**Background**

A start-up inspects substations, tunnels and embankments for utilities. Its staff should stay outside the hazard and see the site by radio, so it needs a tracked inspection robot with a camera on a raising arm. The first ten must be in users' hands within eight months; after that it needs about 60 a year.

**Goals**

- Carry 20 kg (200 N) of add-on equipment on the deck, and supply it with 24 V at up to 250 W.
- Drive at 1.2 m/s or more on the level.
- With the arm folded, climb a 30° slope with that payload, cross a 250 mm ditch, and climb a single 180 mm step.
- Keep at least 90 mm of ground clearance when loaded.
- Raise the camera's centre to at least 1.5 m within 20 s. Give a level, steady picture that can be turned 130° to either side.
- Run for 2.5 h at an average of 240 W from a 48 V supply.

**Constraints**

- Folded, it fits a van bay of 1,100 x 700 x 700 mm.
- Without payload it weighs at most 70 kg, for two people to lift.
- It works outdoors from -20 to 50 °C, in rain, dust and mud.
- A stop control on the robot must stop the tracks even if one of its contacts fails. Video stays on.
- The battery is changed in the field with the arm left on, even when the arm has lost power.
- The selling price is about EUR 30,000. Tooling may cost at most EUR 3,000 in the first year.
- The maker has a general workshop for machining, sheet metal, welding and assembly. Its suppliers offer casting, moulding, forging, printing, rubber, springs, coating and electronics.

**Design reasoning**

**What the ground asks of the drives**

I budget 55 kg, but a tally of the pieces comes to about 61.5 kg, so I size with that. With 20 kg aboard, the weight is 81.5 x 9.81 = 800 N. On a 30° slope, with 5 per cent rolling resistance, the tracks pull 800 x (0.5 + 0.05 x 0.87) = 435 N. The belt's cord runs at a radius of 54.6 mm on the sprocket, so each side needs 11.9 N m. Turning on the spot at a friction of 0.7 takes 0.7 x 800 x 0.648 / 4 = 91 N m. With the tracks 512 mm apart that is 177 N, or 9.7 N m a side.

A 400 W servo motor with a 12:1 reducer gives 1.27 x 12 x 0.92 = 14 N m, and twice that for short peaks. At 250 rpm, 13 teeth of 26 mm pitch give 1.41 m/s. The motor's 1.3 N m brake holds 15.6 N m at the sprocket, where the slope asks 10.9.

Inline gear motors lose on width. Between the walls I have 362 mm, and two 135 mm motors end to end leave 46 mm for each reducer. Right-angle reducers let the motors lie lengthwise, with 162 mm between them for the power tray.

Hanging the sprocket on the reducer's shaft is cheapest, but peak pull plus belt tension is about 650 N, and at 71 mm from the wall that bends the shaft with 46 N m. Instead, a housing reaches into the hollow sprocket. Its two 6004 bearings are centred 57 and 77 mm from the wall, so the pull falls between them and the outer one takes 14/20 of it, 455 N. The reducer passes only torque, through a keyed sleeve.

**Tracks that stay on and ride softly**

Wheels fixed to the frame would be cheaper, but would send every stone into the picture. I use seven trailing arms a side, with 26 mm of wheel travel. Each spring pulls 51 N on a 36.8 mm lever; at the wheel's 40 mm that is about 47 N, against 61.5 x 9.81 / 14 = 43 N at rest. Rubber buffers take the hard bumps.

The idler slides against a 119 N spring. A spring alone would let a backward pull fold the front arm, so two stays tie the idler's back stop to that arm. As the arm rises from its normal stand to its upper stop, the idler's stop moves 14.6 mm forward and takes up the freed belt. A 5 mm ring round the sprocket runs in the 7 mm gap between the belt's middle lugs and keeps it in line.

For the step I raise the idler's axis to 171 mm. Driven front flippers would climb better, but two more of these gear motors add 6.7 kg. That makes 68.2 kg before any arms or belts, and the limit is 70. I leave them out unless the buyer allows more weight, and until then the step stays weak.

**1.5 m of height out of a 700 mm box**

A telescopic mast on the 227 mm deck, under a camera head that needs about 160 mm, may be 313 mm long when closed. It must reach 1,165 mm, so four tubes keep only 29 mm of overlap at each joint; it takes five, all sealed against mud. A single arm raised to 75° needs 1,080 mm between its pivots, and with its foot and head it outgrows the van bay.

Two stages of 650 mm fold back over each other. Each is a parallelogram of 25 x 15 mm aluminium tubes, so the head stays level without a motor. Two short links at the elbow make the lower stage open the upper one, so one actuator does the work: 54 mm at 3.5 mm/s takes 15.4 s. Its lever is only 31 mm when folded. I estimate 1,040 N there, against 3,000 N available; three times that in a bump stays under the 4,500 N that its self-locking screw holds. The rod's eye is a slot with rubber in it, so the stowed bars lie on their pads and downward shocks bypass the nut.

The camera hangs on three direct-drive motors of 0.12 N m. A 15 m/s gust on the 102 mm ball is about 1.1 N; at 30 mm off the axis that is 0.03 N m. Slip rings would allow endless panning, but the brief asks only 130°, so four of the five plugged leads run through the pan motor's 8 mm bore and a stop limits pan to 150°. The ball is turned aluminium, because the camera's heat leaves through it.

**A hull without tooling**

The tooling limit rules out a cast or moulded tub. The belly is one folded 3 mm sheet of 5052 between two laser-cut 4 mm walls, with 6061 bars welded in where screws need thread. The floor is the heat sink, so there is no fan opening. Arms are laser-cut from plate; shafts, pins and housings are turned; gimbal covers are printed in nylon powder. The 32 large acetal wheels of each robot are turned too. At 1,920 a year they are the first pieces I would mould once the first robots have proved the shape.

Tracks, gear motors, actuator, battery, drivers, radio and cameras are bought, which also serves the eight months. The 48 V, 15 Ah pack holds 720 Wh, or 3 h at 240 W. A converter feeds 24 V from ahead of the contactor, so video survives a stop. Its second output gives the add-on equipment 13 A, 312 W. The stop button has two contacts: one drops the contactor, the other the brakes' supply, and each also cuts one torque-off input of both drivers. The first also drops a relay on the control board, which cuts the brakes' supply as well.

The gimbal's 6 mm cable runs inside two of the lift's bars, with its slack looped in the foot and elbow. The loop in the foot bends on about 22 mm, 3.7 diameters, which is tight: moving cables commonly ask 7.5 or more, 45 mm here. Before release I must find a cable rated for 22 mm, or widen the loops in foot and elbow.

**Building it and getting back in**

The hull and the lift's forks are welded, their pivots reamed in line, then coated. Each track frame is built on its inner plate and bolted to the wall. The endless belt goes on with the idler drawn back and the end arms strapped up; the sprocket then slides in under its lugs. The gimbal is tried on the bench before it meets the head.

The deck is split under the lift's saddle. With the lift raised, the rear part is unscrewed, unplugged and drawn back, and the battery lies open. If the lift is dead, the actuator is unplugged, one clipped pin in the foot frees it, and the arm is swung up by hand. At 75° the same pin goes through a lower bar and the foot's cheek, 24 mm from their pivot, and locks the arm; its clip goes on between the cheeks. Even the folded arm's 32 N m would press the bar's 2 mm wall with only about 85 N/mm².

**Verdicts**

- Payload on the deck: to be tested. With the arm folded, tall equipment must stand beside it.
- Slope of 30° with payload: met for torque, 11.9 of 14 N m. Grip is to be tested, and so is a long climb at 50 °C: the controller limits the drives to the current that this trial allows.
- Speed: met, 1.41 m/s.
- Ditch: to be tested. I estimate the centre of gravity 282 mm ahead of the rear wheel and 366 mm behind the front one; both exceed 250.
- Step: missed at a crawl. I estimate 105 to 130 mm forward and 158 mm backward. 180 mm needs a trial with a run-up. Driven flippers may cure it, but room for their gear motors must still be found in the full front of the hull, and they leave only 1.8 kg for arms and belts. The model below has no flippers. So I must ask the buyer: may the robot exceed 70 kg, or will 158 mm do, taken backward, if a trial confirms it?
- Clearance: not yet sure. I estimate about 96 mm at the tail; with the payload the 100 mm belly sinks by up to 4 mm there. That is only 6 mm over the limit, so it must be measured with the load at the rear; stiffer suspension springs would be the remedy.
- Camera height: met, 1.67 m in about 17 s, with up to 4 mm of lost motion in the rod's eye. Pan: met, 150° each way. Steadiness at full height: to be tested.
- Equipment supply: met, 312 W. Running time: met at the pack's nominal capacity, 3 h; to be tested in the cold. The 2.5 h take 83 per cent of it, which lithium-ion cells may not give at -20 °C; the pack must then be heated or larger.
- Folded size: met, 987 x 620 x 630 mm with the idlers fully forward. Mass: met on the tally, 61.5 kg; to be weighed.
- Temperature: to be tested. I estimate the zoom camera at 74 °C in sun at 50 °C, against its limit of 75. One degree is too little for an estimate, so I must work out a sunshade or a larger heat sink.
- Rain, dust and mud: to be tested. The deck has a gasket and the shafts have lip seals.
- Stop with one failed contact: provided for by the two channels, on the level and on a slope; to be tested. If the brakes' contact sticks and the other only took away the torque, the robot could roll off a slope; so that other contact cuts the brakes' supply too, through the relay. The brakes then hold 15.6 N m, where the slope asks 10.9. Video after a stop: met, as its 24 V comes from ahead of the contactor.
- Battery change with the arm on: to be tested. It can be done, but 21 screws must come out of the rear deck and its six leads must be unplugged, which is slow in the field. Four strap screws follow, and add-on equipment has to come off with the deck. A battery hatch isn't in the model yet; it must be added if the trial takes too long. A dead arm could fall on hands in the hull, so its foot pin locks it up before the deck is opened; a separate prop could be left behind. An arm that has stopped partway drops when its foot pin is drawn, so a second person must hold it up first, with about 50 N at the elbow, until the pin is in its upper hole.
- Price and tooling: not costed. Cut and turned pieces, bought units and the absence of moulds for my own pieces serve both, but I still need quotes, also for a belt mould if no stock track fits. Ten robots in eight months: not yet scheduled; that needs the suppliers' delivery times.

Two more trials are due on the first robot: the gimbal cable's flexing, and the belt's slack with all arms at their stops, which I estimate at 8.5 mm.

design.py (build123d, millimetres) builds the pieces and their assembly, and ends with product, the parts list, where each made piece names the folder of its shop programs. Its other words: bodies: what moves as one, the first standing still; joins: how the copies of a body hold; joints: a tree, each at 0 in the pose drawn; stops: copies that meet at the end of a range; loops: pins that close a linkage; couples: gears, screws, belts and cables; followers: pushed along until they touch; springs: their two ends; cables: drawn only; order: each copy with the way it comes from, and how far; show: about six seconds of the product at work; bends: pressed aside as the other moves; carries: the load of its use; yearly: how many are made in a year; spec: the ratings, loads, sizes and flows of such a product; drives: what moves each axis; tools: tool points with their payload. Part 1 of 5:

FILE: design.py
"""It drives toward -y; +x is its left side."""

import math
from collections import defaultdict

from build123d import *


SIDES = (-1, 1)
LEFT, RIGHT, BACK, AHEAD, UP, DOWN = (1, 0, 0), (-1, 0, 0), (0, 1, 0), (0, -1, 0), (0, 0, 1), (0, 0, -1)
STANDING = (Align.CENTER, Align.CENTER, Align.MIN)

# Fits and threads
PRESS = 0.04  # a shaft over its reamed hole
PLASTIC_PRESS = 0.08  # the same where one of the two is acetal
WHEEL_PRESS = 0.18  # a bearing over its acetal wheel, whose seat outgrows the ring by 0.1 at 50 C
SLEEVE_PRESS = 0.025  # steel in steel, on a ground seat
SEAT_PRESS = 0.018  # a thin bearing over its seat in aluminium, N7
RUN, PIN_RUN = 0.05, 0.04  # a journal under its bush, and a pin under its hole
BOND = 0.4  # a printed seat over what is glued into it
PITCH = {2.5: 0.45, 3: 0.5, 4: 0.7, 5: 0.8, 6: 1, 8: 1.25, 10: 1.5}  # ISO metric coarse
CLEAR = {2.5: 2.9, 3: 3.4, 4: 4.5, 5: 5.5, 6: 6.6, 8: 9}  # ISO 273 medium
SHEET_T, PLATE_T = 3, 4

# Hull
HULL_HALF, FLOOR_Z, RIM_Z, FACET = 185, 100, 222, 26
INNER_HALF = HULL_HALF - PLATE_T
NOSE_Y = -425
TAIL_Y, WALL_TAIL_Y = 461, 468  # the tail's fittings end within the tracks
FLANGE_W = 18
RIM_FRONT, RIM_REAR, WELD_GAP = NOSE_Y + FACET + FLANGE_W, TAIL_Y - SHEET_T - FLANGE_W, 0.5
PANEL_Z = 162
RAIL_W, RAIL_H, CROSS_H = 16, 10, 16
RAIL_X = INNER_HALF - RAIL_W / 2
TRAY_RAIL_Y, TRAY_SCREW_X, POWER_RAIL_Y, POWER_SCREW_X = (-253, -90, 110), 152, (200, 335), 62  # the rails lie under what gets warm
NOSE_OVAL, NOSE_SCREWS = (66, 26), [(x, z) for x in (-36, 36) for z in (-13, 13)]
NOSE_OVAL_BREAK = 0.3  # scraped by hand
NOSE_PLATE, NOSE_PLATE_T = (84, 40), 2
NOSE_SEAL_T, NOSE_SEAL_ROOM = 1, 0.85  # rubber on both faces of the plate
NOSE_LENS_D, NOSE_LAMP_D, NOSE_LAMP_X, NOSE_SENSOR, NOSE_SENSOR_D = 20, 13, 22, (-13, 9), 4
SWITCH_AT, SOCKET_AT, VENT_AT, SWITCH_D = (-45, 160), (110, 201), (-110, 201), 36  # (x, z) on the tail
OUTLET_AT = (-20, 201)  # the supply for top modules, on the tail

# Deck and what stands on it
GASKET_T, GASKET_ROOM = 3, 2  # foam, squeezed by a third
DECK_Z = RIM_Z + GASKET_ROOM
DECK_TOP = DECK_Z + SHEET_T
DECK_HALF, DECK_FRONT, DECK_REAR, DECK_CORNER, SKIRT_Z, SKIRT_Y = 191, -396, 456, 8, 211, (-380, 385)
SEAM_Y, SEAM_GAP, SEAM_BAR_Y = -236, 1, (-246, -214)  # under the saddle, so that the deck comes off while the lift stays on
GASKET_RING_D, TAIL_SCREW, CLINCH_HOLE = 10, (0, 447.5), {4: 5.4, 5: 6.4}
DECK_SCREW_Y = (-140, 270, 365, 425)
MODULE_HOLES = [(x, y) for x in (-99, -33, 33, 99) for y in (-7, -140)]  # M4, for top modules
SADDLE_HALF, SADDLE_TOP, SADDLE_Y, SADDLE_LIP = 192, 243, (-381, -210), 228
SADDLE_CHEEK_Z, LIP_HOLE_D, LIP_HOLE_Z, LIP_HOLE_PITCH = (220, 247), 3, 232, 66
SADDLE_SCREW_Y = (-356, -289, -222)
SADDLE_WINDOW, SADDLE_WINDOWS, SADDLE_SLOT = (44, 42), [(s * 125, y) for s in SIDES for y in (-322, -267)], (8, 5)
SPACER_D, SPACER_H = 14, SADDLE_TOP - SHEET_T - DECK_TOP
HANDLE_Y, HANDLE_T, HANDLE_BAR, HANDLE_LEAN, HANDLE_REACH, HANDLE_KNEE = (-44, 88), 5, 15, 40, 52, 14
LUG_W, LUG_H, LUG_L, LUG_STEP = 20, 16, 32, 15
LUG_SCREW_Y = [y - LUG_STEP for y in HANDLE_Y]
EDGE_Y, EDGE_L, EDGE_H, EDGE_OUT, EDGE_STEP = 158, 96, 17, 16, 32
EDGE_SCREW_Y = (EDGE_Y - EDGE_STEP, EDGE_Y + EDGE_STEP)
RAIL_SCREW_Y = sorted([*SADDLE_SCREW_Y, *DECK_SCREW_Y, *LUG_SCREW_Y, *EDGE_SCREW_Y])
CRADLE_Y, CRADLE_HALF, CRADLE_L, CRADLE_H, CRADLE_SCREW_X = 160, 57, 54, 58, 32
BLOCK_L, BLOCK_W, BLOCK_H = 112, 50, 16
PAD_T, PAD_L, PAD_H, PAD_SCREW_Y, PAD_SCREW_Z = 8, 50, 32, 15, 280
MAST_AT, WHIP_AT, RECEIVER_Y = (155, 337), (88, 433), 384
MAST_FLANGE, MAST_FLANGE_T, MAST_CIRCLE = 36, 3, 26
RECEIVER, RECEIVER_SCREWS = (90, 62, 26), [(x, y) for x in (-35, 35) for y in (-21, 21)]
STOP_AT = (133, 288)  # behind the cradle and clear of the lift
LIFT_SOCKET_AT, PLUG_WINDOW = (16, -318), (64, 32, 14)  # the gimbal's plug and the actuator's, inside the foot
M12_THREAD, M12_HOLE, M12_D, M12_FLANGE_T, M12_NOSE, PLUG_L = 16, 16.2, 20, 4, (12, 8.5), 46.5  # M12 connectors, IEC 61076-2-101
RISER_H, RISER_TAIL = 25, 10  # it lifts the plug's ring clear of the foot's base

# Equipment in the hull
TRAY_HALF, TRAY_Y, POWER_HALF, POWER_Y = 160, (-315, 180), 70, (190, 380)
TRAY_Z = FLOOR_Z + SHEET_T + RAIL_H
TRAY_TOP = TRAY_Z + PLATE_T
BATTERY, BATTERY_Y = (260, 150, 80), -70
STRAP_X, STRAP_W, STRAP_T, STRAP_FOOT = 80, 25, 2, 22
STRAP_SCREW = BATTERY[1] / 2 + STRAP_T + 14
BATTERY_PAD_T, BATTERY_PAD_ROOM, BATTERY_PLAY = 6, 4, 1  # foam, squeezed by a third
BATTERY_STOP_L, BATTERY_STOP_H, BATTERY_STOP_GAP, BATTERY_STOP_SCREW = 130, 30, 64, (14, 48)
KEY_NOTCH = (24, 20)  # in the tray's edges, before the screws of the track frames
EAR, EAR_T = 10, 2
TRAY_UNITS = {  # length, width and height without the ears, and where each copy stands
    "Servo driver": ((76, 96, 32), [(-94, 112), (94, 112)]),
    "Computer": ((110, 84, 40), [(-81, -250)]),
    "Mesh radio": ((110, 70, 26), [(81, -250)]),
    "Brake chopper": ((48, 90, 36), [(0, -255)]),
}
POWER_UNITS = {  # on a tray of their own between the motors
    "Contactor": ((40, 44, 56), [(-35, 254)]),
    "Fuse holder": ((24, 56, 24), [(5, 254)]),
    "Charge fuse": ((24, 56, 24), [(40, 254)]),
    "Converter": ((100, 60, 30), [(0, 335)]),
}
UNITS = {**TRAY_UNITS, **POWER_UNITS}
BOARD, BOARD_T, BOARD_CORNER, BOARD_AT, BOARD_RISE = (100, 76), 1.6, 3, (0, 110), 10
BRAKE_RELAY = (29, 12.7, 15.7)  # in the middle of the board, between its plugs
SOCKET, SOCKET_Z, STUD_Y, PLUG_ROOM = (10, 6, 10), (12, 27), 13, 25  # a lead runs straight for its plug's length
SOCKETS = {  # what plugs into each unit: x, the end that it is on, and its row
    "Servo driver": {"plus": (-17, -1, 0), "minus": (0, -1, 0), "bus": (17, -1, 0), "link": (-17, 1, 0), "motor": (0, 1, 0), "encoder": (17, 1, 0)},
    "Computer": {"nose": (-30, 1, 0), "video": (-10, 1, 0), "supply": (10, 1, 0), "network": (30, 1, 0), "right whip": (-20, 1, 1), "receiver": (0, 1, 1), "left whip": (20, 1, 1)},
    "Mesh radio": {"network": (-30, 1, 0), "supply": (-10, 1, 0), "right mast": (10, 1, 0), "left mast": (30, 1, 0)},
    "Brake chopper": {"minus": (-13, 1, 0), "plus": (13, 1, 0)},
    "Contactor": {"coil": (12, -1, 0)},
    "Converter": {"plus": (-4, 1, 0), "minus": (12, 1, 0), "out": (28, 1, 0), "modules": (-20, 1, 0)},
}
BATTERY_SOCKET_Z, BATTERY_DATA_X = 58, -45
BOARD_PLUGS = {"supply": (-43, 0), "computer": (-28, 31), "radio": (-9, 31), "drivers": (12.5, 31), "stop": (44, 13), "coil": (44, -4), "actuator": (22, -31), "gimbal": (-4, -31)}
BOARD_HOLES = [(x, y) for x in (-45, 45) for y in (-33, 33)]

# Tracks and running gear
TRACK_X, TRACK_W, TRACK_PITCH, TRACK_LINKS = 256, 108, 26, 81
BELT_T, CORD_DEPTH, RIB_H, RIB_W, RIB_BEVEL = 7, 3.8, 6, 13, 14
TOOTH_H, TOOTH_ROOT, TOOTH_TIP, TOOTH_EDGE_W, TOOTH_MID_W = 8, 11.5, 7, 11, 21  # the edge lugs guide on the wheels, and the middle ones pass between the side plates
GUIDE_W, GUIDE_GAP = 5, 7  # the sprocket's guide ring, and its way between the two middle rows of lugs
WHEEL_D, ROLLER_D, GUIDE_ROLLER_D, WHEEL_W, WHEEL_IN = 80, 54, 44, 20, 22
WHEEL_Z = RIB_H + BELT_T + WHEEL_D / 2
SPROCKET_AT, SPROCKET_D, SPROCKET_TEETH = (425, 160), 101.5, 13  # 0.4 over the track's pitch: the leaving lug carries, and the entering one comes in free
GROOVE_W, GROOVE_R, GROOVE_FLARE, GROOVE_ROUND, LUG_LAG = 14, 46.5, 6, 2.5, 0.9
GROOVE_L = (TRACK_W - GUIDE_W) / 2
RUN_Z = SPROCKET_AT[1] + SPROCKET_D / 2
IDLER_AT = (-427, RUN_Z - WHEEL_D / 2)
IDLER_TAKE_UP, IDLER_RECOIL, IDLER_SLACK = 18, 2, 8  # forward on its spring, back to the jack screw, and back to lay the track on
JACK_ANGLE, JACK_REACH, JACK_POST_D, JACK_JOURNAL_D, JACK_FLATS, JACK_SLOT = 3, 92, 16, 10, 8, (74, 98)
STAY_T, STAY_W, STAY_EYE, STAY_PLAY, STAY_SPACER_D, STAY_SPACER_BORE = 2, 10, 4, 0.1, 12, 8.5  # two stays draw the jack post forward as the front arm rises
TOWER_AT = (-361, 190)  # the stud behind the idler
SLIDER_D, SLIDER_TONGUE, SLIDER_BACK, SLIDER_CORNER, SLIDER_PLAY, SLIDER_BORE, JACK_HOLE = 30, 24, 14, 3, 0.3, 17.1, 7.5
SEAT_D, SEAT_FLANGE, SEAT_L = 16, 3, 24  # the idler spring's seats
GUIDE_ROLLER_U, RAMP_EDGE = 85, 31  # on the front ramp: u runs from the idler to the first wheel, v out toward the track
SHOE, SHOE_SCREWS, SHOE_T = [(28, 37, 2), (37, 22, 2), (60, 22, 2), (69, 37, 2)], [(42, 26.5), (55, 26.5)], 12  # (u, v)
ARM_PITCH, FIRST_PIVOT_Y, ARM_COUNT, ARM_T, ARM_W = 108, 270, 7, 10, 30
ARM_RANGE = (-5, 25)  # from where the arms stand under the robot's weight
ARM_AXLE, ARM_STOP, ARM_EYE, ARM_POST, ARM_ANVIL = (40, -60), (-26, 18), (-8, 39), (54, 27), (48, 10)  # from the pivot
ARM_NOSE_R, STOP_PIN_D, STOP_PIN_L, STOP_SLOT_W = 7, 8, 40, 10
ARM_RELIEF_AT, ARM_RELIEF_R = (14, 31), 20  # along the arm and ahead of it: room for the guide roller's axle
BUFFER_D, BUFFER_H, BUFFER_STUD, BUFFER_AT = 20, 20, 10, 34  # it meets its anvil from 11 degrees on
PIVOT_Z = WHEEL_Z - ARM_AXLE[1]
PIVOT_Y = [FIRST_PIVOT_Y - k * ARM_PITCH for k in range(ARM_COUNT)]
ROLLER_Y, ROLLER_Z = [256 - 2 * k * ARM_PITCH for k in range(3)], RUN_Z - ROLLER_D / 2
FRAME_GAP = 13  # from the track's middle to each side plate
FRAME_OUT = FRAME_GAP + PLATE_T
STUD_END, STUD_HOLE, STUD_SOCKET, PIVOT_D, POST_D, FRONT_SPIGOT_D = 29, 8.2, 4, 12, 14, 10
HUB_D, HUB_BORE, HUB_HALF = 20, 14, 11.85
AXLE_D, AXLE_COLLAR, AXLE_END, SPACER_FOOT = 12, 17, 51, 21  # ball bearing 6201
BEARING_D, BEARING_W, BEARING_DEPTH = 32, 10, 6
BEARING_IN = WHEEL_IN + BEARING_DEPTH
MOUNT_D, MOUNT_L = 20, TRACK_X - FRAME_OUT - HULL_HALF
EYE_BOLT_D, EYE_BOLT_L, EYE_BOLT_HEAD, EYE_BOLT_T = 5, 20, 12, 6  # DIN 444, one at each end of a spring
EYE_REACH, TOMMY_D = 13.5, 6  # from the middle of post or nose to the eye
HOOK_SEAT = 0.6  # from the middle of an eye to the middle of the hook's wire, which bears on the eye's two edges
SPRING_WIRE, SPRING_D, SPRING_COILS, HOOK_H = 2.5, 20, 8, 9  # close-wound, with half German loops; its lengths run between the middles of their wires
SPRING_ANGLE = math.degrees(math.atan2(ARM_POST[1] - ARM_EYE[1], ARM_POST[0] - ARM_EYE[0]))
SPRING_L = math.dist(ARM_EYE, ARM_POST) - EYE_REACH - 2 * HOOK_SEAT
IDLER_SPRING_L = JACK_REACH - JACK_POST_D / 2 - SLIDER_BACK - 2 * SEAT_FLANGE
COILS = {  # wire, outside, active coils, fitted length, free length
    "Suspension spring": (SPRING_WIRE, SPRING_D, SPRING_COILS, SPRING_L, (SPRING_COILS + 1) * SPRING_WIRE + 2 * (HOOK_H + SPRING_WIRE / 2)),  # 9.3 N/mm, 51 N
    "Idler spring": (2, SEAT_D, 16, IDLER_SPRING_L, 96),  # 3.7 N/mm, 119 N
}

# Track drive, along its axis from the hull wall's outer face
RATIO, FLANGE_SQUARE, FLANGE_PILOT, FLANGE_CIRCLE, MOTOR_SHAFT_D = 12, 60, 50, 70, 14  # 60 mm servo flange
REDUCER_CORNER, REDUCER_NECK, MOTOR_L, MOTOR_SOCKET_Z = 70, 65, 135, 93
MOTOR_SOCKETS = {"motor": (-9, 15), "encoder": (9, 11)}  # place across the case, and width
CLAMP_AT = (53, 4, 12 - REDUCER_CORNER)  # the screw in the reducer's clamping hub
SPIGOT_D, HOUSING_D, HOUSING_L, HOUSING_FLANGE, HOUSING_FLANGE_T = 56, 54, 92, 82, 8
SHAFT_D, SHAFT_BEARING_D, SHAFT_BEARING_W, SHAFT_BEARINGS = 20, 42, 12, (51, 71)  # ball bearings 6004
SEAL_D, SEAL_W = 35, 7
SHAFT_START, SHAFT_NECK, SHAFT_SHOULDER, SHAFT_END, SHAFT_TIP_D = 25, 47.5, 94, 118.5, 17
SLEEVE_D, SLEEVE_L = 28, 47
KEYS = {"Sleeve key": (5, 20, 3, MOTOR_SHAFT_D, 36.5), "Hub key": (5, 22, 3, SHAFT_TIP_D, 106)}  # DIN 6885: width, length, depth, shaft, middle
DRIVE_HUB_D, DRIVE_HUB_FLANGE, DRIVE_HUB_L, DRIVE_HUB_T, DRIVE_HUB_CIRCLE = 32, 60, 25, 6, 47
CAP_D, CAP_T = 28, 5
SPROCKET_BORE, SPROCKET_WEB, SPROCKET_RECESS, WEB_SLEEVE_D = 62, (84, 96), 66, 8

# Lift
BAR_L, BAR_H, BAR_W, BAR_WALL = 650, 25, 15, 2
LOWER_ANGLE, UPPER_ANGLE, LOWER_TOP = 15.5, 8, 75
FOOT_PIVOT, ACTUATOR_PIVOT = (-302, 315), (-268, 286)
STAGGER, ELBOW_RISE = (40, 45), 120  # between the inner and outer pivots; between the two stages
TAIL, LINK_AT, CROSS_AT = 21, 45, 465
CHEEK_OUT, STUD_COLLAR_D, STUD_COLLAR_T, STUD_BORE = 45, 20, 3, 6.2
BUSH_D, JOURNAL_D, BUSH_FLANGE_D, BUSH_FLANGE_T, BUSH_PROUD, END_PLAY = 14, 10, 18, 1.5, 0.5, 0.2
BAR_GAP = STUD_COLLAR_T + END_PLAY + BUSH_PROUD
CHEEK_IN = CHEEK_OUT - PLATE_T
OUTER_BAR_X, INNER_BAR_X = CHEEK_OUT + BAR_GAP + BAR_W / 2, CHEEK_IN - BAR_GAP - BAR_W / 2
GUIDE_OUT = OUTER_BAR_X + BAR_W / 2 + PLATE_T
STUD_L = BAR_GAP + BAR_W + BUSH_FLANGE_T + END_PLAY
LINK_T, LINK_W, LINK_GAP = 10, 24, 6
PIN_D, EYE_W, ROD_EYE_W, PIN_SPACER_D, PIN_SPACER_L, PIN_BOSS_D = 12, 20, 35, 18, 30.5, 20
EYE_SLOT, EYE_BUFFER_W, EYE_BUFFER_PRESS = 8, 20, 0.3  # the rod's slotted eye and the rubber in it
PIN_HEAD_L, PIN_TAIL, CLIP_AT, CLIP_HOLE = 8, 11, 4.2, 3  # the foot pin, from the cheeks; R-clip 2.5 to DIN 11024
LOCK_AT, LOCK_HOLE = 24, 12.5  # from the foot's pivot: here the foot pin locks a dead lift at the top of its range
ELBOW_WEB_AT, PLUG_HOLE = -6, 28
CABLE_SLOT, CABLE_SLOT_AT = (26, 11), 45
ACTUATOR_LOOP = (48, 65)  # the crown of the actuator's cable, as reach and angle from the foot's pivot
FOOT_LOOP_R, FOOT_LOOP_AT, ELBOW_LOOP_R, ELBOW_LOOP_AT = 22, (-314, 348), 24, -46  # the gimbal cable's slack lies between the cheeks
FOOT_FRONT, FOOT_REAR, FOOT_TOP, FOOT_BASE_T, FOOT_BASE_HALF, FOOT_RIB = -366, -252, 372, 6, 82, 6
FOOT_Z = SADDLE_TOP + FOOT_BASE_T
FOOT_SCREW_X, FOOT_SCREW_Y = 68, (-352, -268)
REST_W, REST_NOTCH, REST_CROWN, REST_LEG = 20, 4, 13, 10  # the folded head presses on this rubber
HEAD_FRONT, HEAD_REAR, HEAD_LOW, HEAD_TOP = -23, 54, -14, 77  # from the head's lower pivot

# Gimbal, heights from the top of the head
GIMBAL_AT = 10
POST_H, GIMBAL_POST_D, GIMBAL_POSTS = 14, 10, [(x, y) for x in (-32, 32) for y in (-17, 17)]
GIMBAL_PLATE_T, DAMPER_H, DAMPER_D, DAMPER_AT, DAMPER_STUD, DAMPER_NUT_D, DAMPER_NUT_H = 2, 15, 20, 37, 6, 18, 9.5
DAMPERS = [(x * DAMPER_AT, y * DAMPER_AT) for x in SIDES for y in SIDES]
CUP_D, CUP_BORE, CUP_FLANGE, CUP_CIRCLE, CUP_LOW, CUP_WEB = 56, 48, 74, 65, 14, (18, 21)
CUP_RECESS, CUP_RIM, CUP_RIM_D, SKIRT_GAP, CUP_HOLE, DRAIN_D = 50, 35.2, 52, 0.8, 9, 4  # the pan cap's skirt hangs over the rim without touching it
PAN_STOP_D, PAN_STOP_H = 6, 6
CUP_SEAT = POST_H + GIMBAL_PLATE_T + DAMPER_H
LID_LOW, LID_FLOOR, LID_SCREW_X, LID_SINK, LID_BOSS_D = 4.5, 6.5, 21.5, 1.5, 6.4
CONTROLLER_D, CONTROLLER_Z, GIMBAL_SOCKET_Z = 44, (9.5, 10.7), -3.5
GIMBAL_MOTOR_D, GIMBAL_MOTOR_H, GIMBAL_MOTOR_CIRCLE, GIMBAL_BORE, SEAT_T = 38, 15, 20, 8, 3
LEAD_D, LEAD_PITCH, LEAD_SOCKET, MOTOR_LEAD = 1.5, 1.7, (4, 6.4, 3.4), 13  # each lead has a keyed plug at both ends, which passes a motor's bore
LEAD_GROOVE_W, LEAD_GROOVE_DEPTH, LEAD_GROOVE_END, LEAD_GROOVE_R = 6.5, 2, 26, 10  # round the yoke's outside
PAN_ARM_T, PAN_ARM_FRONT, PAN_ARM_END, ARM_COVER_D, ARM_COVER_GAP, ARM_COVER_SCREW = 6, 19, 15, 48, 0.6, (8.5, 17)
HEADS_D, HEADS_H, COVER_T, SLIP = 25.2, 1.6, 1, 0.1  # a printed cover's room round a motor's four screw heads, and over what it sits on
FINGER_T, FINGER_W, FINGER_TIP, CATCH = 1, 3.5, 1.6, 0.6  # four on each cap, with a 45 degree ramp to come off
BALL_RISE, BALL_R, BALL_HALF, BALL_WALL, BALL_GAP = 108, 51, 35.5, 2, 1
BALL_BORE, BALL_RECESS, BALL_SHOULDER, BALL_COVER_T, BALL_STEP, BALL_STEPS = 63, 66, 31.5, 2, 6, 5  # hollowed in steps from its ends
ROLL_LEAN, COLLAR_D, YOKE_R, YOKE_W, YOKE_T, YOKE_SLANT, YOKE_CORNER, CHEEK_END = 40, 52, 56, 26, 4, 40, 8, 24
ROLL_LUG, ROLL_LUG_R, ROLL_LUG_ANGLE = (5, 6), 33, 70  # two lugs meet the pan arm just past the roll range
YOKE_IN = BALL_HALF + BALL_GAP
YOKE_OUT = YOKE_IN + YOKE_T
SNOUT, SNOUT_R, SNOUT_L, SNOUT_WALL, SNOUT_BLEND, FACE_T, FACE_SPIGOT = (68, 61), 12, 51, 4, 8, 3, 4
SNOUT_RIM = 1.5  # the blend ends in a blunt rim
BALL_WINDOW, BALL_WINDOW_FLOOR = (60, 56, 8), 25  # under the snout
LENS_X, LENS_D, FINDER_AT, FINDER_D, GLASS_T = -6, 48, (22, 18.5), 15, 1.5
CAMERA, CAMERA_BACK, BARREL_D, CAMERA_SOCKET_Y = (36, 58, 42), 26, 40, 4
TONGUE_W, TONGUE_T, TONGUE_SCREW_Y = 12, 2.5, -26  # they screw the face to the camera
SINK_SEAT, SINK_PILOT_D, SINK_SPIGOT_D, SINK_SCREW_X, SINK_SCREW_ROOM = 40, 58, 32, 8, 6  # it leads the camera's heat into the whole ball
BALL_VENT_AT, BALL_VENT_D = 22, 8  # under the side cap
TILT_PIN_D, TILT_PIN_BORE, TILT_PIN_HOLE, TILT_FLANGE_T, TILT_BEARING_D, TILT_BEARING_W = 12, 9, 12.5, 2, 21, 5  # ball bearing 6801


def polar(start, length, angle):
    return (start[0] + length * math.cos(math.radians(angle)), start[1] + length * math.sin(math.radians(angle)))


def plus(a, b):
    return tuple(p + q for p, q in zip(a, b))


def slope(a, b):
    return math.degrees(math.atan2(b[1] - a[1], b[0] - a[0]))


def ring(circle, count, start=0):
    """Points on a bolt circle of that diameter."""
    return [polar((0, 0), circle / 2, start + k * 360 / count) for k in range(count)]


def actuator_length(angle):
    return math.dist(ACTUATOR_PIVOT, polar(FOOT_PIVOT, CROSS_AT, angle))


def on_jack(along, up=0):
    """(y, z) from the idler, back along its slots and up across them."""
    return polar(polar(IDLER_AT, along, JACK_ANGLE), up, JACK_ANGLE + 90)


def jack_travel(angle):
    """How far the stays draw the jack post forward when the front arm rises by that angle."""
    pin = polar(PIVOTS[-1], math.hypot(*ARM_STOP), slope((0, 0), ARM_STOP) + angle)
    along, up = polar((0, 0), math.dist(IDLER_AT, pin), slope(IDLER_AT, pin) - JACK_ANGLE)
    return JACK_REACH - along - math.sqrt(STAY_L ** 2 - up ** 2)


def on_ramp(u, v):
    angle = slope(IDLER_AT, plus(PIVOTS[-1], ARM_AXLE))
    return polar(polar(IDLER_AT, u, angle), v, angle - 90)


# The track frame's studs, (y, z); the mounts stand in two rows and behind the idler, so that the frame can't roll on them
PIVOTS = [(y, PIVOT_Z) for y in PIVOT_Y]
POSTS, ANVILS = [[plus(p, at) for p in PIVOTS] for at in (ARM_POST, ARM_ANVIL)]
JACK_AT, GUIDE_ROLLER_AT = on_jack(JACK_REACH), on_ramp(GUIDE_ROLLER_U, (WHEEL_D - GUIDE_ROLLER_D) / 2)
FIXED_AXLES = [*[(y, ROLLER_Z) for y in ROLLER_Y], GUIDE_ROLLER_AT]
MOUNTS = [*POSTS, *PIVOTS[:-1], TOWER_AT]
STAY_AT = plus(PIVOTS[-1], ARM_STOP)
STAY_L = math.dist(STAY_AT, JACK_AT)
STAY_OUT = FRAME_GAP - END_PLAY - STAY_PLAY
STAY_IN = STAY_OUT - STAY_T
ARM_ANGLE = slope((0, 0), ARM_AXLE)
BUFFER_FOOT = polar(polar((0, 0), BUFFER_AT, ARM_ANGLE), ARM_W / 2, ARM_ANGLE + 90)

# The lift's pivots as drawn, (y, z)
FOOT_INNER = plus(FOOT_PIVOT, (-STAGGER[0], STAGGER[1]))
ELBOW_LOW, ELBOW_LOW_INNER = polar(FOOT_PIVOT, BAR_L, LOWER_ANGLE), polar(FOOT_INNER, BAR_L, LOWER_ANGLE)
ELBOW_HIGH = plus(ELBOW_LOW, (0, ELBOW_RISE))
ELBOW_HIGH_INNER = plus(ELBOW_HIGH, (-STAGGER[0], -STAGGER[1]))
HEAD_OUTER, HEAD_INNER = polar(ELBOW_HIGH, BAR_L, 180 - UPPER_ANGLE), polar(ELBOW_HIGH_INNER, BAR_L, 180 - UPPER_ANGLE)
LINK_LOW, LINK_HIGH = polar(ELBOW_LOW, TAIL, LOWER_ANGLE), polar(ELBOW_HIGH, LINK_AT, 180 - UPPER_ANGLE)
LINK_L = math.dist(LINK_LOW, LINK_HIGH)
CROSS_PIVOT = polar(FOOT_PIVOT, CROSS_AT, LOWER_ANGLE)
GIMBAL_Y, GIMBAL_Z = plus(HEAD_INNER, (GIMBAL_AT, HEAD_TOP))
BALL_AT = (0, GIMBAL_Y, GIMBAL_Z + BALL_RISE)
ROLL_AXIS = (0, *polar((0, 0), 1, -ROLL_LEAN))


# ---------------------------------------------------------------- Sketches and features


def outline(corners, plane=Plane.XY):
    """A face through corners (u, v); a third number rounds the corner, or chamfers it if negative."""
    points = [Vector(c[0], c[1]) for c in corners]
    edges, ends = [], []
    for k, (corner, p) in enumerate(zip(corners, points)):
        size = corner[2] if len(corner) > 2 else 0
        a, b = (points[k - 1] - p).normalized(), (points[(k + 1) % len(points)] - p).normalized()
        half = math.radians(a.get_angle(b)) / 2
        back = size / math.tan(half) if size > 0 else -size
        ends.append((p + a * back, p + b * back, p + (a + b).normalized() * (size / math.sin(half) - size) if size > 0 else None))
    for k, (start, end, middle) in enumerate(ends):
        edges.append(Edge.make_line(ends[k - 1][1], start))
        if (end - start).length > 1e-6:
            edges.append(Edge.make_line(start, end) if middle is None else Edge.make_three_point_arc(start, middle, end))
    face = Face(Wire(edges))
    return plane * (face if face.normal_at().Z > 0 else -face)


def strip(points, t, plane=Plane.XY):
    """The section of bent sheet: one face runs through points, the metal lies to their left, and the inner radius is t."""
    ways = [(Vector(*b) - Vector(*a)).normalized() for a, b in zip(points, points[1:])]
    near, far = [], []
    for p, a, b in zip(points, [ways[0], *ways], [*ways, ways[-1]]):
        turn = a.cross(b).Z
        shift = Vector(-(a + b).Y, (a + b).X) * (t / (1 + a.dot(b)))
        radii = (0, 0) if abs(turn) < 1e-6 else (2 * t, t) if turn > 0 else (t, 2 * t)
        near.append((*p, radii[0]))
        far.append((p[0] + shift.X, p[1] + shift.Y, radii[1]))
    return outline(near + far[::-1], plane)


def half_section(corners):
    """The section of a round piece, corners (radius, z), to revolve about Z."""
    return outline(corners, Plane.XZ)


def lever(a, ra, b, rb):
    """Two round ends and their tangents."""
    turn = math.degrees(math.acos((ra - rb) / math.dist(a, b)))
    way = slope(a, b)
    p = [polar(a, ra, way + turn), polar(a, ra, way + 180), polar(a, ra, way - turn), polar(b, rb, way - turn), polar(b, rb, way), polar(b, rb, way + turn)]
    return Face(Wire([Edge.make_three_point_arc(*p[:3]), Edge.make_line(p[2], p[3]), Edge.make_three_point_arc(*p[3:]), Edge.make_line(p[5], p[0])]))


def window(middle, width, height, radius, plane=Plane.XY):
    u, v = middle
    return outline([(u + a * width / 2, v + b * height / 2, radius) for a, b in ((-1, -1), (1, -1), (1, 1), (-1, 1))], plane)


def blind_thread(d, end, depth, way):
    """Corners of a tapped hole in the face at z = end of a round piece, from its mouth to the axis; way is +1 or -1, into the metal."""
    core, drilled = (d - PITCH[d]) / 2, depth + 3 * PITCH[d]
    return [(d / 2, end), (d / 2, end + way * depth), (core, end + way * depth), (core, end + way * drilled), (0, end + way * (drilled + 0.6 * core))]


def holes(points, d):
    """Through holes along Z."""
    with Locations(*points):
        Hole(d / 2)


def boss(at, way, d, length, mode=Mode.ADD):
    with Locations(Plane(at, z_dir=way)):
        Cylinder(d / 2, length, align=STANDING, mode=mode)


def bore(at, way, d, depth):
    boss(at, way, d, depth, Mode.SUBTRACT)


def tapped_hole(at, way, d, depth):
    plane = Plane(at, z_dir=way)
    revolve(outline([*blind_thread(d, 0, depth, 1), (0, 0)], Plane(at, x_dir=plane.x_dir, z_dir=-plane.y_dir)), Axis(at, way), mode=Mode.SUBTRACT)


def block(middle, size, mode=Mode.ADD):
    with Locations(middle):
        Box(*size, mode=mode)


def keyway_reach(name):
    width, _, depth, shaft, _ = KEYS[name]
    return shaft / 2 + width - depth + 0.3


def keyway(name, length):
    """The slot for that key through a hub, toward +X."""
    block((keyway_reach(name) / 2, 0, 0), (keyway_reach(name), KEYS[name][0], 2 * length), Mode.SUBTRACT)


# ---------------------------------------------------------------- Hull


def hull_corners(top, tail):
    """The hull's side view, from the nose's top edge under the floor to the tail's."""
    return [(NOSE_Y + FACET + top - RIM_Z, top), (NOSE_Y, RIM_Z - FACET), (NOSE_Y, FLOOR_Z + FACET), (NOSE_Y + FACET, FLOOR_Z),
            (tail - FACET, FLOOR_Z), (tail, FLOOR_Z + FACET), (tail, top)]


def belly_blank():
    nose = Plane((0, NOSE_Y, PANEL_Z), x_dir=LEFT, z_dir=AHEAD)
    with BuildPart() as belly:
        extrude(strip([(RIM_FRONT, RIM_Z), *hull_corners(RIM_Z, TAIL_Y), (RIM_REAR, RIM_Z)], SHEET_T, Plane.YZ), INNER_HALF, both=True)
        with BuildSketch(nose):
            SlotOverall(*NOSE_OVAL)
            with Locations(*NOSE_SCREWS):
                Circle(CLEAR[3] / 2)
        extrude(amount=-SHEET_T, mode=Mode.SUBTRACT)
        for (x, z), d in ((SWITCH_AT, SWITCH_D + 0.3), (SOCKET_AT, 16.2), (VENT_AT, 12.2), (OUTLET_AT, M12_HOLE)):  # isolator, 16 mm socket, M12 vent, M12 socket
            bore((x, TAIL_Y, z), AHEAD, d, SHEET_T)
        bore((*TAIL_SCREW, RIM_Z), DOWN, CLINCH_HOLE[5], SHEET_T)
    return belly.part


def make_belly():
    """The rim of the nose's window is its one cut edge that no seam or fitting covers."""
    with BuildPart() as belly:
        add(belly_blank())
        chamfer(belly.faces().sort_by(Axis.Y)[0].inner_wires().sort_by(SortBy.LENGTH)[-1].edges(), NOSE_OVAL_BREAK)
    return belly.part


def make_side_wall():
    with BuildPart() as wall:
        extrude(outline([(*p, 2 * SHEET_T) for p in hull_corners(DECK_Z, WALL_TAIL_Y)]), PLATE_T)
        holes([SPROCKET_AT], SPIGOT_D + 0.3)
        holes([plus(SPROCKET_AT, p) for p in ring(FLANGE_CIRCLE, 4, 45)], CLEAR[5])
        holes(MOUNTS, CLEAR[8])
    return wall.part


def rail(start, end, places, thread, height=RAIL_H):
    """A flat bar along X with tapped holes, top face at z = 0."""
    with BuildPart() as bar:
        block(((start + end) / 2, 0, -height / 2), (end - start, RAIL_W, height))
        holes([(p, 0) for p in places], thread)
    return bar.part


def make_deck_rail():
    return rail(RIM_FRONT + WELD_GAP, RIM_REAR - WELD_GAP, RAIL_SCREW_Y, 5)


def make_floor_rail():
    return rail(-TRAY_HALF, TRAY_HALF, [s * x for s in SIDES for x in (TRAY_SCREW_X, POWER_SCREW_X)], 5)


def make_cross_member():
    return rail(RAIL_W - INNER_HALF, INNER_HALF - RAIL_W, (-FOOT_SCREW_X, FOOT_SCREW_X), 6, CROSS_H)


SEAM_SCREWS = [(s * 75, SADDLE_SCREW_Y[-1]) for s in SIDES]  # beside the folded lift, where a driver reaches them
RAIL_SCREWS = [(s * RAIL_X, y) for s in SIDES for y in RAIL_SCREW_Y]
FOOT_SCREWS = [(s * FOOT_SCREW_X, y) for s in SIDES for y in FOOT_SCREW_Y]
SADDLE_SCREWS = [(s * RAIL_X, y) for s in SIDES for y in SADDLE_SCREW_Y] + SEAM_SCREWS
GASKET_RINGS = [*RAIL_SCREWS, *FOOT_SCREWS, *SEAM_SCREWS, TAIL_SCREW]  # each screw clamps through a ring, and so sets the foam's squeeze
MAST_SCREWS = [plus((s * MAST_AT[0], MAST_AT[1]), p) for s in SIDES for p in ring(MAST_CIRCLE, 4, 45)]


def make_seam_bar():
    front, rear = SEAM_BAR_Y
    with BuildPart() as bar:
        block((0, (front + rear) / 2, -RAIL_H / 2), (2 * (INNER_HALF - RAIL_W), rear - front, RAIL_H))
        holes(SEAM_SCREWS, 5)
    return bar.part


def make_gasket():
    bays = [RIM_FRONT, *(y + s * RAIL_W / 2 for y in FOOT_SCREW_Y for s in SIDES), *SEAM_BAR_Y, RIM_REAR]
    with BuildPart() as gasket:
        extrude(window((0, (DECK_FRONT + DECK_REAR) / 2), 2 * INNER_HALF - 0.6, DECK_REAR - DECK_FRONT - 1, 2), GASKET_T)
        for a, b in zip(bays[::2], bays[1::2]):
            extrude(window((0, (a + b) / 2), 2 * (INNER_HALF - RAIL_W), b - a, 3), GASKET_T, mode=Mode.SUBTRACT)
        holes(GASKET_RINGS, GASKET_RING_D)
    return gasket.part


def deck_plate(end, skirt_end):
    """The sheet from the seam to that end, with its skirts and the holes over the rails."""
    way, half, drop = math.copysign(1, end - SEAM_Y), DECK_HALF - 2 * SHEET_T, SKIRT_Z - DECK_Z
    seam = SEAM_Y + way * SEAM_GAP / 2
    with BuildPart() as plate:
        extrude(outline([(-half, seam), (half, seam), (half, end, DECK_CORNER), (-half, end, DECK_CORNER)]), SHEET_T)
        skirts = strip([(DECK_HALF, drop), (DECK_HALF, SHEET_T), (-DECK_HALF, SHEET_T), (-DECK_HALF, drop)], SHEET_T, Plane.XZ.offset(-seam))
        extrude(skirts, abs(skirt_end - seam), dir=(0, way, 0))
        holes([(x, y) for x, y in RAIL_SCREWS if way * (y - seam) > 0], CLEAR[5])
    return plate.part


def make_fore_deck():
    with BuildPart() as deck:
        add(deck_plate(DECK_FRONT, SKIRT_Y[0]))
        holes(FOOT_SCREWS, CLEAR[6])
        holes([(s * LIFT_SOCKET_AT[0], LIFT_SOCKET_AT[1]) for s in SIDES], M12_HOLE)
    return deck.part


def make_deck():
    with BuildPart() as deck:
        add(deck_plate(DECK_REAR, SKIRT_Y[1]))
        holes([*SEAM_SCREWS, TAIL_SCREW, *[(s * CRADLE_SCREW_X, CRADLE_Y) for s in SIDES]], CLEAR[5])
        holes(MODULE_HOLES, CLINCH_HOLE[4])
        holes([(x, RECEIVER_Y + y) for x, y in RECEIVER_SCREWS], CLEAR[4])
        holes([(0, RECEIVER_Y)], 12.2)
        holes([(s * MAST_AT[0], MAST_AT[1]) for s in SIDES], 10.2)
        holes(MAST_SCREWS, 3)
        holes([STOP_AT], 16.2)  # 16 mm operator
        holes([(s * WHIP_AT[0], WHIP_AT[1]) for s in SIDES], 6.2)
    return deck.part


def make_saddle():
    """The plate across the deck that carries the lift."""
    front, rear = SADDLE_Y
    with BuildPart() as saddle:
        extrude(strip([(rear, 0), (front, 0), (front, SADDLE_LIP - SADDLE_TOP)], SHEET_T, Plane.YZ), SADDLE_HALF, both=True)
        for at in SADDLE_WINDOWS:
            extrude(window(at, *SADDLE_WINDOW, 5), -SHEET_T, mode=Mode.SUBTRACT)
        extrude(window((0, LIFT_SOCKET_AT[1]), *PLUG_WINDOW), -SHEET_T, mode=Mode.SUBTRACT)  # room for the plugs
        holes(SADDLE_SCREWS, CLEAR[5])
        holes(FOOT_SCREWS, CLEAR[6])
        for k in range(-2, 3):
            bore((k * LIP_HOLE_PITCH, front, LIP_HOLE_Z - SADDLE_TOP), BACK, LIP_HOLE_D, SHEET_T)
    return saddle.part


def make_saddle_cheek():
    (front, rear), (low, top) = SADDLE_Y, SADDLE_CHEEK_Z
    with BuildPart() as cheek:
        with BuildSketch():
            add(window(((front + rear) / 2, (low + top) / 2), rear - front, top - low, 2))
            with Locations(*[(y, LIP_HOLE_Z) for y in SADDLE_SCREW_Y]):
                SlotOverall(*SADDLE_SLOT, rotation=90, mode=Mode.SUBTRACT)
        extrude(amount=SHEET_T)
    return cheek.part


def sleeve(outside, inside, length):
    with BuildPart() as piece:
        revolve(half_section([(inside / 2, 0, -0.3), (outside / 2, 0, -0.3), (outside / 2, length, -0.3), (inside / 2, length, -0.3)]), Axis.Z)
    return piece.part


def make_saddle_spacer():
    return sleeve(SPACER_D, CLEAR[6], SPACER_H)


HANDLE_GRIP = Plane((0, HANDLE_KNEE, 0), x_dir=LEFT, z_dir=(0, *polar((0, 0), 1, HANDLE_LEAN + 90)))


def make_handle():
    """Its feet lie on z = 0 with the bolts on the X axis; the grip leans toward +Z."""
    half = (HANDLE_Y[1] - HANDLE_Y[0] + HANDLE_BAR) / 2
    knee, grip = (HANDLE_KNEE, 0), HANDLE_GRIP
    with BuildPart() as handle:
        extrude(strip([(-7.5, 0), knee, polar(knee, HANDLE_REACH, HANDLE_LEAN)], HANDLE_T, Plane.YZ), half, both=True)
        extrude(window((0, 0), 2 * (half - HANDLE_BAR), 2 * (HANDLE_REACH - HANDLE_BAR), 6, grip), 30, both=True, mode=Mode.SUBTRACT)
        fillet(handle.edges().filter_by(Axis((0, 0, 0), grip.z_dir)).group_by(Axis((0, 0, 0), grip.y_dir))[-1], 12)
        holes([(s * (half - HANDLE_BAR / 2), 0) for s in SIDES], CLEAR[6])
    return handle.part


def make_handle_lug():
    with BuildPart() as lug:
        block((0, LUG_STEP / 2, LUG_H / 2), (LUG_W, LUG_L, LUG_H))
        holes([(0, 0)], CLEAR[5])
        bore((-LUG_W / 2, LUG_STEP, LUG_H / 2), LEFT, 6, LUG_W)
    return lug.part


def make_edge_plate():
    with BuildPart() as plate:
        extrude(strip([(-10, 0), (EDGE_OUT, 0), (EDGE_OUT, EDGE_H)], SHEET_T, Plane.XZ), EDGE_L / 2, both=True)
        holes([(0, s * EDGE_STEP) for s in SIDES], CLEAR[5])
        for k in (-1, 0, 1):
            bore((EDGE_OUT, k * (EDGE_STEP - 4), EDGE_H - 5), RIGHT, 4, SHEET_T)
    return plate.part


def make_cradle():
    pad_screw = PAD_SCREW_Z - DECK_TOP - BLOCK_H
    with BuildPart() as cradle:
        extrude(strip([(-CRADLE_HALF, CRADLE_H), (-CRADLE_HALF, 0), (CRADLE_HALF, 0), (CRADLE_HALF, CRADLE_H)], PLATE_T, Plane.XZ), CRADLE_L / 2, both=True)
        fillet(cradle.edges().filter_by(Axis.X).group_by(Axis.Z)[-1], 4)
        holes([(s * CRADLE_SCREW_X, 0) for s in SIDES], CLEAR[5])
        for s in SIDES:
            bore((-CRADLE_HALF, s * PAD_SCREW_Y, pad_screw), LEFT, CLEAR[5], 2 * CRADLE_HALF)
    return cradle.part


def make_cradle_block():
    with BuildPart() as piece:
        Box(BLOCK_L, BLOCK_W, BLOCK_H, align=STANDING)
        holes([(s * CRADLE_SCREW_X, 0) for s in SIDES], CLEAR[5])
    return piece.part


def make_cradle_pad():
    """The folded lift's outer bars lie on its top edge."""
    top = FOOT_PIVOT[1] - BAR_H / 2 - PAD_SCREW_Z
    with BuildPart() as pad:
        extrude(window((0, top - PAD_H / 2), PAD_L, PAD_H, 2), PAD_T)
        holes([(s * PAD_SCREW_Y, 0) for s in SIDES], CLEAR[5])
    return pad.part


def make_nose_plate():
    with BuildPart() as plate:
        extrude(window((0, 0), *NOSE_PLATE, 4), NOSE_PLATE_T)
        holes(NOSE_SCREWS, CLEAR[3])
        holes([(0, 0)], NOSE_LENS_D + 0.4)
        holes([(s * NOSE_LAMP_X, 0) for s in SIDES], NOSE_LAMP_D + 0.4)
        holes([NOSE_SENSOR], NOSE_SENSOR_D)
    return plate.part


def make_nose_seal():
    with BuildPart() as seal:
        extrude(window((0, 0), *NOSE_PLATE, 4), NOSE_SEAL_T)
        with BuildSketch():
            SlotOverall(*NOSE_OVAL)
        extrude(amount=NOSE_SEAL_T, mode=Mode.SUBTRACT)
        holes(NOSE_SCREWS, CLEAR[3])
    return seal.part


def ear_holes(size):
    """Where a unit is screwed down: two holes if it is narrow, else four."""
    length, width, _ = size
    return [(x, s * (width + EAR) / 2) for x in ((0,) if length < 50 else (8 - length / 2, length / 2 - 8)) for s in SIDES]


UNIT_SCREWS, POWER_UNIT_SCREWS = [[plus(at, p) for size, places in units.values() for at in places for p in ear_holes(size)] for units in (TRAY_UNITS, POWER_UNITS)]
STRAP_SCREWS = [(a * STRAP_X, BATTERY_Y + b * STRAP_SCREW) for a in SIDES for b in SIDES]
BATTERY_STOP_X = BATTERY[0] / 2 + BATTERY_PLAY
BATTERY_STOP_SCREWS = [(a * (BATTERY_STOP_X + BATTERY_STOP_SCREW[0]), BATTERY_Y + b * BATTERY_STOP_SCREW[1]) for a in SIDES for b in SIDES]
TRAY_SCREWS = [(s * TRAY_SCREW_X, y) for s in SIDES for y in TRAY_RAIL_Y]
POWER_SCREWS = [(s * POWER_SCREW_X, y) for s in SIDES for y in POWER_RAIL_Y]


def make_tray():
    with BuildPart() as tray:
        extrude(window((0, sum(TRAY_Y) / 2), 2 * TRAY_HALF, TRAY_Y[1] - TRAY_Y[0], 6), PLATE_T)
        for x in (-90, 0, 90):
            extrude(window((x, BATTERY_Y), 60, 100, 10), PLATE_T, mode=Mode.SUBTRACT)
        for at in [(s * TRAY_HALF, y) for s in SIDES for y in PIVOT_Y if TRAY_Y[0] < y < TRAY_Y[1]]:
            extrude(window(at, 2 * KEY_NOTCH[0], KEY_NOTCH[1], 4), PLATE_T, mode=Mode.SUBTRACT)
        holes(TRAY_SCREWS, CLEAR[5])
        holes(UNIT_SCREWS + STRAP_SCREWS + BATTERY_STOP_SCREWS, 4)
        holes([plus(BOARD_AT, p) for p in BOARD_HOLES], 3)
    return tray.part

def make_power_tray():
    with BuildPart() as tray:
        extrude(window((0, sum(POWER_Y) / 2), 2 * POWER_HALF, POWER_Y[1] - POWER_Y[0], 6), PLATE_T)
        holes(POWER_SCREWS, CLEAR[5])
        holes(POWER_UNIT_SCREWS, 4)
    return tray.part


def make_battery_pad():
    with BuildPart() as pad:
        extrude(window((0, 0), BATTERY[0] - 4, BATTERY[1] - 4, 6), BATTERY_PAD_T)
    return pad.part


def make_battery_strap():
    side, top = BATTERY[1] / 2 + BATTERY_PLAY, BATTERY_PAD_ROOM + BATTERY[2]
    foot = side + STRAP_T + STRAP_FOOT
    with BuildPart() as strap:
        extrude(strip([(-foot, 0), (-side, 0), (-side, top), (side, top), (side, 0), (foot, 0)], STRAP_T, Plane.YZ), STRAP_W / 2, both=True)
        holes([(0, s * STRAP_SCREW) for s in SIDES], CLEAR[4])
    return strap.part


def make_battery_stop():
    """The pack's end meets the face x = 0. The gap between the feet leaves room for a key and for a screw of the tray."""
    out, along = BATTERY_STOP_SCREW
    with BuildPart() as stop:
        extrude(strip([(0, BATTERY_STOP_H), (0, 0), (STRAP_FOOT, 0)], STRAP_T, Plane.XZ), BATTERY_STOP_L / 2, both=True)
        extrude(window((0, 0), BATTERY_STOP_GAP, 8 * STRAP_T, STRAP_T, Plane.YZ), STRAP_FOOT, mode=Mode.SUBTRACT)
        holes([(out, s * along) for s in SIDES], CLEAR[4])
    return stop.part


def make_control_board():
    with BuildPart() as board:
        extrude(window((0, 0), *BOARD, BOARD_CORNER), BOARD_T)
        holes(BOARD_HOLES, 3.2)
    return board.part


# ---------------------------------------------------------------- Running gear


def slider_outline(width, back, radius, front=0):
    """A round nose about x = front, and a square back."""
    with BuildSketch() as shape:
        with Locations((front, 0)):
            Circle(width / 2)
            Rectangle(width, width, align=(Align.MIN, Align.CENTER), mode=Mode.SUBTRACT)
        add(outline([(front, -width / 2), (back, -width / 2, radius), (back, width / 2, radius), (front, width / 2)]))
    return shape.sketch


def make_side_plate():
    top, high, low, lobe = 150, 199, 98, 82
    nose = SLIDER_TONGUE / 2 + 4
    corners = [(366, low + 2, 2), (332, top, 6)]
    for y in ROLLER_Y:
        corners += [(y + 17, top, 5), (y + 11, ROLLER_Z + 12, 9), (y - 11, ROLLER_Z + 12, 9), (y - 17, top, 5)]
    corners += [(-295, top, 5), (-334, high, 6), (-395, high, 20), (*on_jack(-IDLER_TAKE_UP - nose, nose), 15), (*on_jack(-IDLER_TAKE_UP - nose, -5), 15),
                (*on_ramp(GUIDE_ROLLER_U + 7, RAMP_EDGE), 12), (PIVOT_Y[-1] + 38, lobe, 5), (PIVOT_Y[-1] + 47, low, 8)]
    for y in PIVOT_Y[-2::-1]:
        corners += [(y + 2, low, 8), (y + 14, lobe, 5), (y + 38, lobe, 5), (y + 47, low, 8)]
    reach, start = math.hypot(*ARM_STOP), slope((0, 0), ARM_STOP)
    short = math.degrees((STOP_SLOT_W - STOP_PIN_D) / 2 / reach)  # the pin meets the slot's ends
    slot = slider_outline(SLIDER_TONGUE + SLIDER_PLAY, SLIDER_BACK + IDLER_SLACK, 1.5, SLIDER_PLAY / 2 - IDLER_TAKE_UP)
    with BuildPart() as plate:
        extrude(outline(corners), PLATE_T)
        with BuildSketch():
            for y, z in PIVOTS:
                SlotArc(Edge.make_three_point_arc(*[polar((y, z), reach, start + a) for a in (ARM_RANGE[0] + short, sum(ARM_RANGE) / 2, ARM_RANGE[1] - short)]), STOP_SLOT_W)
                add(outline([(y + 12, z + 25, 3), (y + 40, z + 25, 3), (y + 30, z + 4, 3)]))
            with Locations(Location(IDLER_AT, JACK_ANGLE)):
                add(slot)
            SlotCenterPoint(on_jack(sum(JACK_SLOT) / 2), on_jack(JACK_SLOT[1]), JACK_FLATS + SLIDER_PLAY)
        extrude(amount=PLATE_T, mode=Mode.SUBTRACT)
        holes(MOUNTS + ANVILS, STUD_HOLE)
        holes(PIVOTS[-1:], FRONT_SPIGOT_D + 0.2)
        holes(FIXED_AXLES, AXLE_D + 0.2)
        holes([on_ramp(*p) for p in SHOE_SCREWS], 4)
    return plate.part


def make_ramp_shoe():
    """A step presses the track onto it, and not onto the side plate's edge."""
    with BuildPart() as shoe:
        extrude(outline([(*on_ramp(u, v), r) for u, v, r in SHOE]), SHOE_T)
        holes([on_ramp(*p) for p in SHOE_SCREWS], CLEAR[4])
    return shoe.part


def make_idler_slider():
    """Its tongues run in the side plates' slots; the jack screw passes through its back to the axle."""
    with BuildPart() as slider:
        for width, half in ((SLIDER_D, FRAME_GAP), (SLIDER_TONGUE, FRAME_OUT)):
            extrude(slider_outline(width, SLIDER_BACK, SLIDER_CORNER), half - END_PLAY, both=True)
        holes([(0, 0)], SLIDER_BORE)
        bore((0, 0, 0), LEFT, JACK_HOLE, SLIDER_BACK)
    return slider.part


def make_spring_seat():
    wire = COILS["Idler spring"][0]
    inside, pilot = CLEAR[6] / 2, SEAT_D / 2 - wire - 0.25
    with BuildPart() as seat:
        revolve(half_section([(inside, 0, -0.3), (SEAT_D / 2, 0, -0.3), (SEAT_D / 2, SEAT_FLANGE), (pilot, SEAT_FLANGE), (pilot, SEAT_L, -1), (inside, SEAT_L, -0.3)]), Axis.Z)
    return seat.part


def make_trailing_arm():
    nose = polar(ARM_EYE, -EYE_REACH, SPRING_ANGLE)
    with BuildPart() as arm:
        with BuildSketch() as shape:
            add(lever((0, 0), ARM_W / 2, ARM_AXLE, ARM_W / 2))
            add(lever((0, 0), 13, ARM_STOP, 9))
            add(lever(ARM_STOP, 9, nose, ARM_NOSE_R))
            fillet(shape.vertices().sort_by_distance(Vector(*ARM_STOP) + Vector(13, 1))[0], 3)
            with Locations(polar(polar((0, 0), ARM_RELIEF_AT[0], ARM_ANGLE), ARM_RELIEF_AT[1], ARM_ANGLE - 90)):
                Circle(ARM_RELIEF_R, mode=Mode.SUBTRACT)
        extrude(amount=ARM_T)
        holes([(0, 0)], HUB_D)
        holes([ARM_AXLE], AXLE_COLLAR)
        holes([ARM_STOP], STOP_PIN_D)
        bore((*ARM_EYE, ARM_T / 2), (*polar((0, 0), -1, SPRING_ANGLE), 0), EYE_BOLT_D, 2 * EYE_REACH)
        tapped_hole((*BUFFER_FOOT, ARM_T / 2), (*polar((0, 0), 1, ARM_ANGLE - 90), 0), 6, BUFFER_STUD + 2)
    return arm.part


def make_arm_hub():
    seat, inside = (HUB_D + PRESS) / 2, HUB_BORE / 2
    with BuildPart() as hub:
        revolve(half_section([(inside, -HUB_HALF, -0.4), (12, -HUB_HALF, -0.4), (12, -ARM_T / 2), (seat, -ARM_T / 2), (seat, HUB_HALF, -0.6), (inside, HUB_HALF, -0.4)]), Axis.Z)
    return hub.part


def frame_stud(middle):
    """A spacer between the side plates with an M8 stud at each end, held and clocked by a hexagon key; middle: its corners from -z to +z."""
    end = [(4, FRAME_GAP), (4, STUD_END, -0.8), (0, STUD_END)]
    with BuildPart() as stud:
        revolve(half_section([(r, -z, *c) for r, z, *c in end[::-1]] + middle + end), Axis.Z)
        with BuildSketch(*[Plane.XY.offset(s * STUD_END) for s in SIDES]):
            RegularPolygon(STUD_SOCKET / 2, 6, major_radius=False)
        extrude(amount=STUD_SOCKET, both=True, mode=Mode.SUBTRACT)
    return stud.part


def make_pivot_pin():
    """It also serves as the anvil of each arm's buffer."""
    r = (PIVOT_D - PIN_RUN) / 2
    return frame_stud([(r, -FRAME_GAP, -0.4), (r, FRAME_GAP, -0.4)])


FRONT_THREAD = 14


def make_front_pivot_pin():
    """Flat screw heads hold it, since the guide rollers leave no room for nuts."""
    r, spigot, tip = (PIVOT_D - PIN_RUN) / 2, FRONT_SPIGOT_D / 2, FRAME_OUT - END_PLAY
    end = [(r, FRAME_GAP, -0.2), (spigot, FRAME_GAP), (spigot, tip, -0.5), *blind_thread(6, tip, FRONT_THREAD, -1)[:3]]
    with BuildPart() as pin:
        revolve(half_section([(x, -z, *c) for x, z, *c in end[::-1]] + end), Axis.Z)
    return pin.part


def make_spring_post():
    with BuildPart() as post:
        add(frame_stud([(POST_D / 2, -FRAME_GAP, -0.4), (POST_D / 2, FRAME_GAP, -0.4)]))
        bore((-POST_D / 2, 0, 0), LEFT, EYE_BOLT_D, POST_D)
    return post.part


def jack_blank():
    r, journal, shoulder = JACK_POST_D / 2, JACK_JOURNAL_D / 2, STAY_IN - END_PLAY
    end = [(r, shoulder, -0.4), (journal, shoulder), (journal, FRAME_OUT - END_PLAY, -0.4), (0, FRAME_OUT - END_PLAY)]
    with BuildPart() as blank:
        revolve(half_section([(x, -z, *c) for x, z, *c in end[::-1]] + end), Axis.Z)
    return blank.part


def make_jack_post():
    """It carries the idler's spring and back stop. The stays turn on its journals, and their flats run in the side plates' slots."""
    with BuildPart() as post:
        add(jack_blank())
        for a in SIDES:
            for b in SIDES:
                block((0, a * JACK_FLATS, b * (FRAME_GAP - END_PLAY + PLATE_T)), (JACK_POST_D, JACK_FLATS, 2 * PLATE_T), Mode.SUBTRACT)
        bore((-JACK_POST_D / 2, 0, 0), LEFT, 6, JACK_POST_D)
    return post.part


STAY_HOLES = {0: STOP_PIN_D + STAY_PLAY, STAY_L: JACK_JOURNAL_D + STAY_PLAY}


def make_idler_stay():
    """It moves the idler out by as much track as the front wheel sets free, so that a pull on the upper run can't fold that wheel's arm."""
    with BuildPart() as stay:
        with BuildSketch() as shape:
            Rectangle(STAY_L, STAY_W, align=(Align.MIN, Align.CENTER))
            for x, d in STAY_HOLES.items():
                with Locations((x, 0)):
                    Circle(d / 2 + STAY_EYE)
            fillet([v for v in shape.vertices() if abs(v.Y) > 1], STAY_W)
        extrude(amount=STAY_T)
        for x, d in STAY_HOLES.items():
            holes([(x, 0)], d)
    return stay.part


def make_stay_spacer():
    return sleeve(STAY_SPACER_D, STAY_SPACER_BORE, STAY_IN - END_PLAY - ARM_T / 2)


AXLE_RELIEF = (BEARING_IN + BEARING_W - 0.8, BEARING_IN + BEARING_W + 2.2)


def axle(middle, shoulder):
    """Bearing seats that begin at the shoulder, and M10 threads behind a relief."""
    a, b = AXLE_RELIEF
    end = [(AXLE_D / 2, shoulder), (AXLE_D / 2, a, -0.4), (3.9, a), (3.9, b), (5, b), (5, AXLE_END, -1), (0, AXLE_END)]
    with BuildPart() as piece:
        revolve(half_section([(r, -z, *c) for r, z, *c in end[::-1]] + middle + end), Axis.Z)
    return piece.part


def make_wheel_axle():
    collar, seat, lead = AXLE_COLLAR / 2 + 1, (AXLE_COLLAR + PRESS) / 2, AXLE_COLLAR / 2 - 0.1
    return axle([(collar, -BEARING_IN, -1), (collar, -ARM_T / 2), (seat, -ARM_T / 2), (seat, ARM_T / 2), (lead, ARM_T / 2 + 1), (lead, BEARING_IN, -0.2)], BEARING_IN)
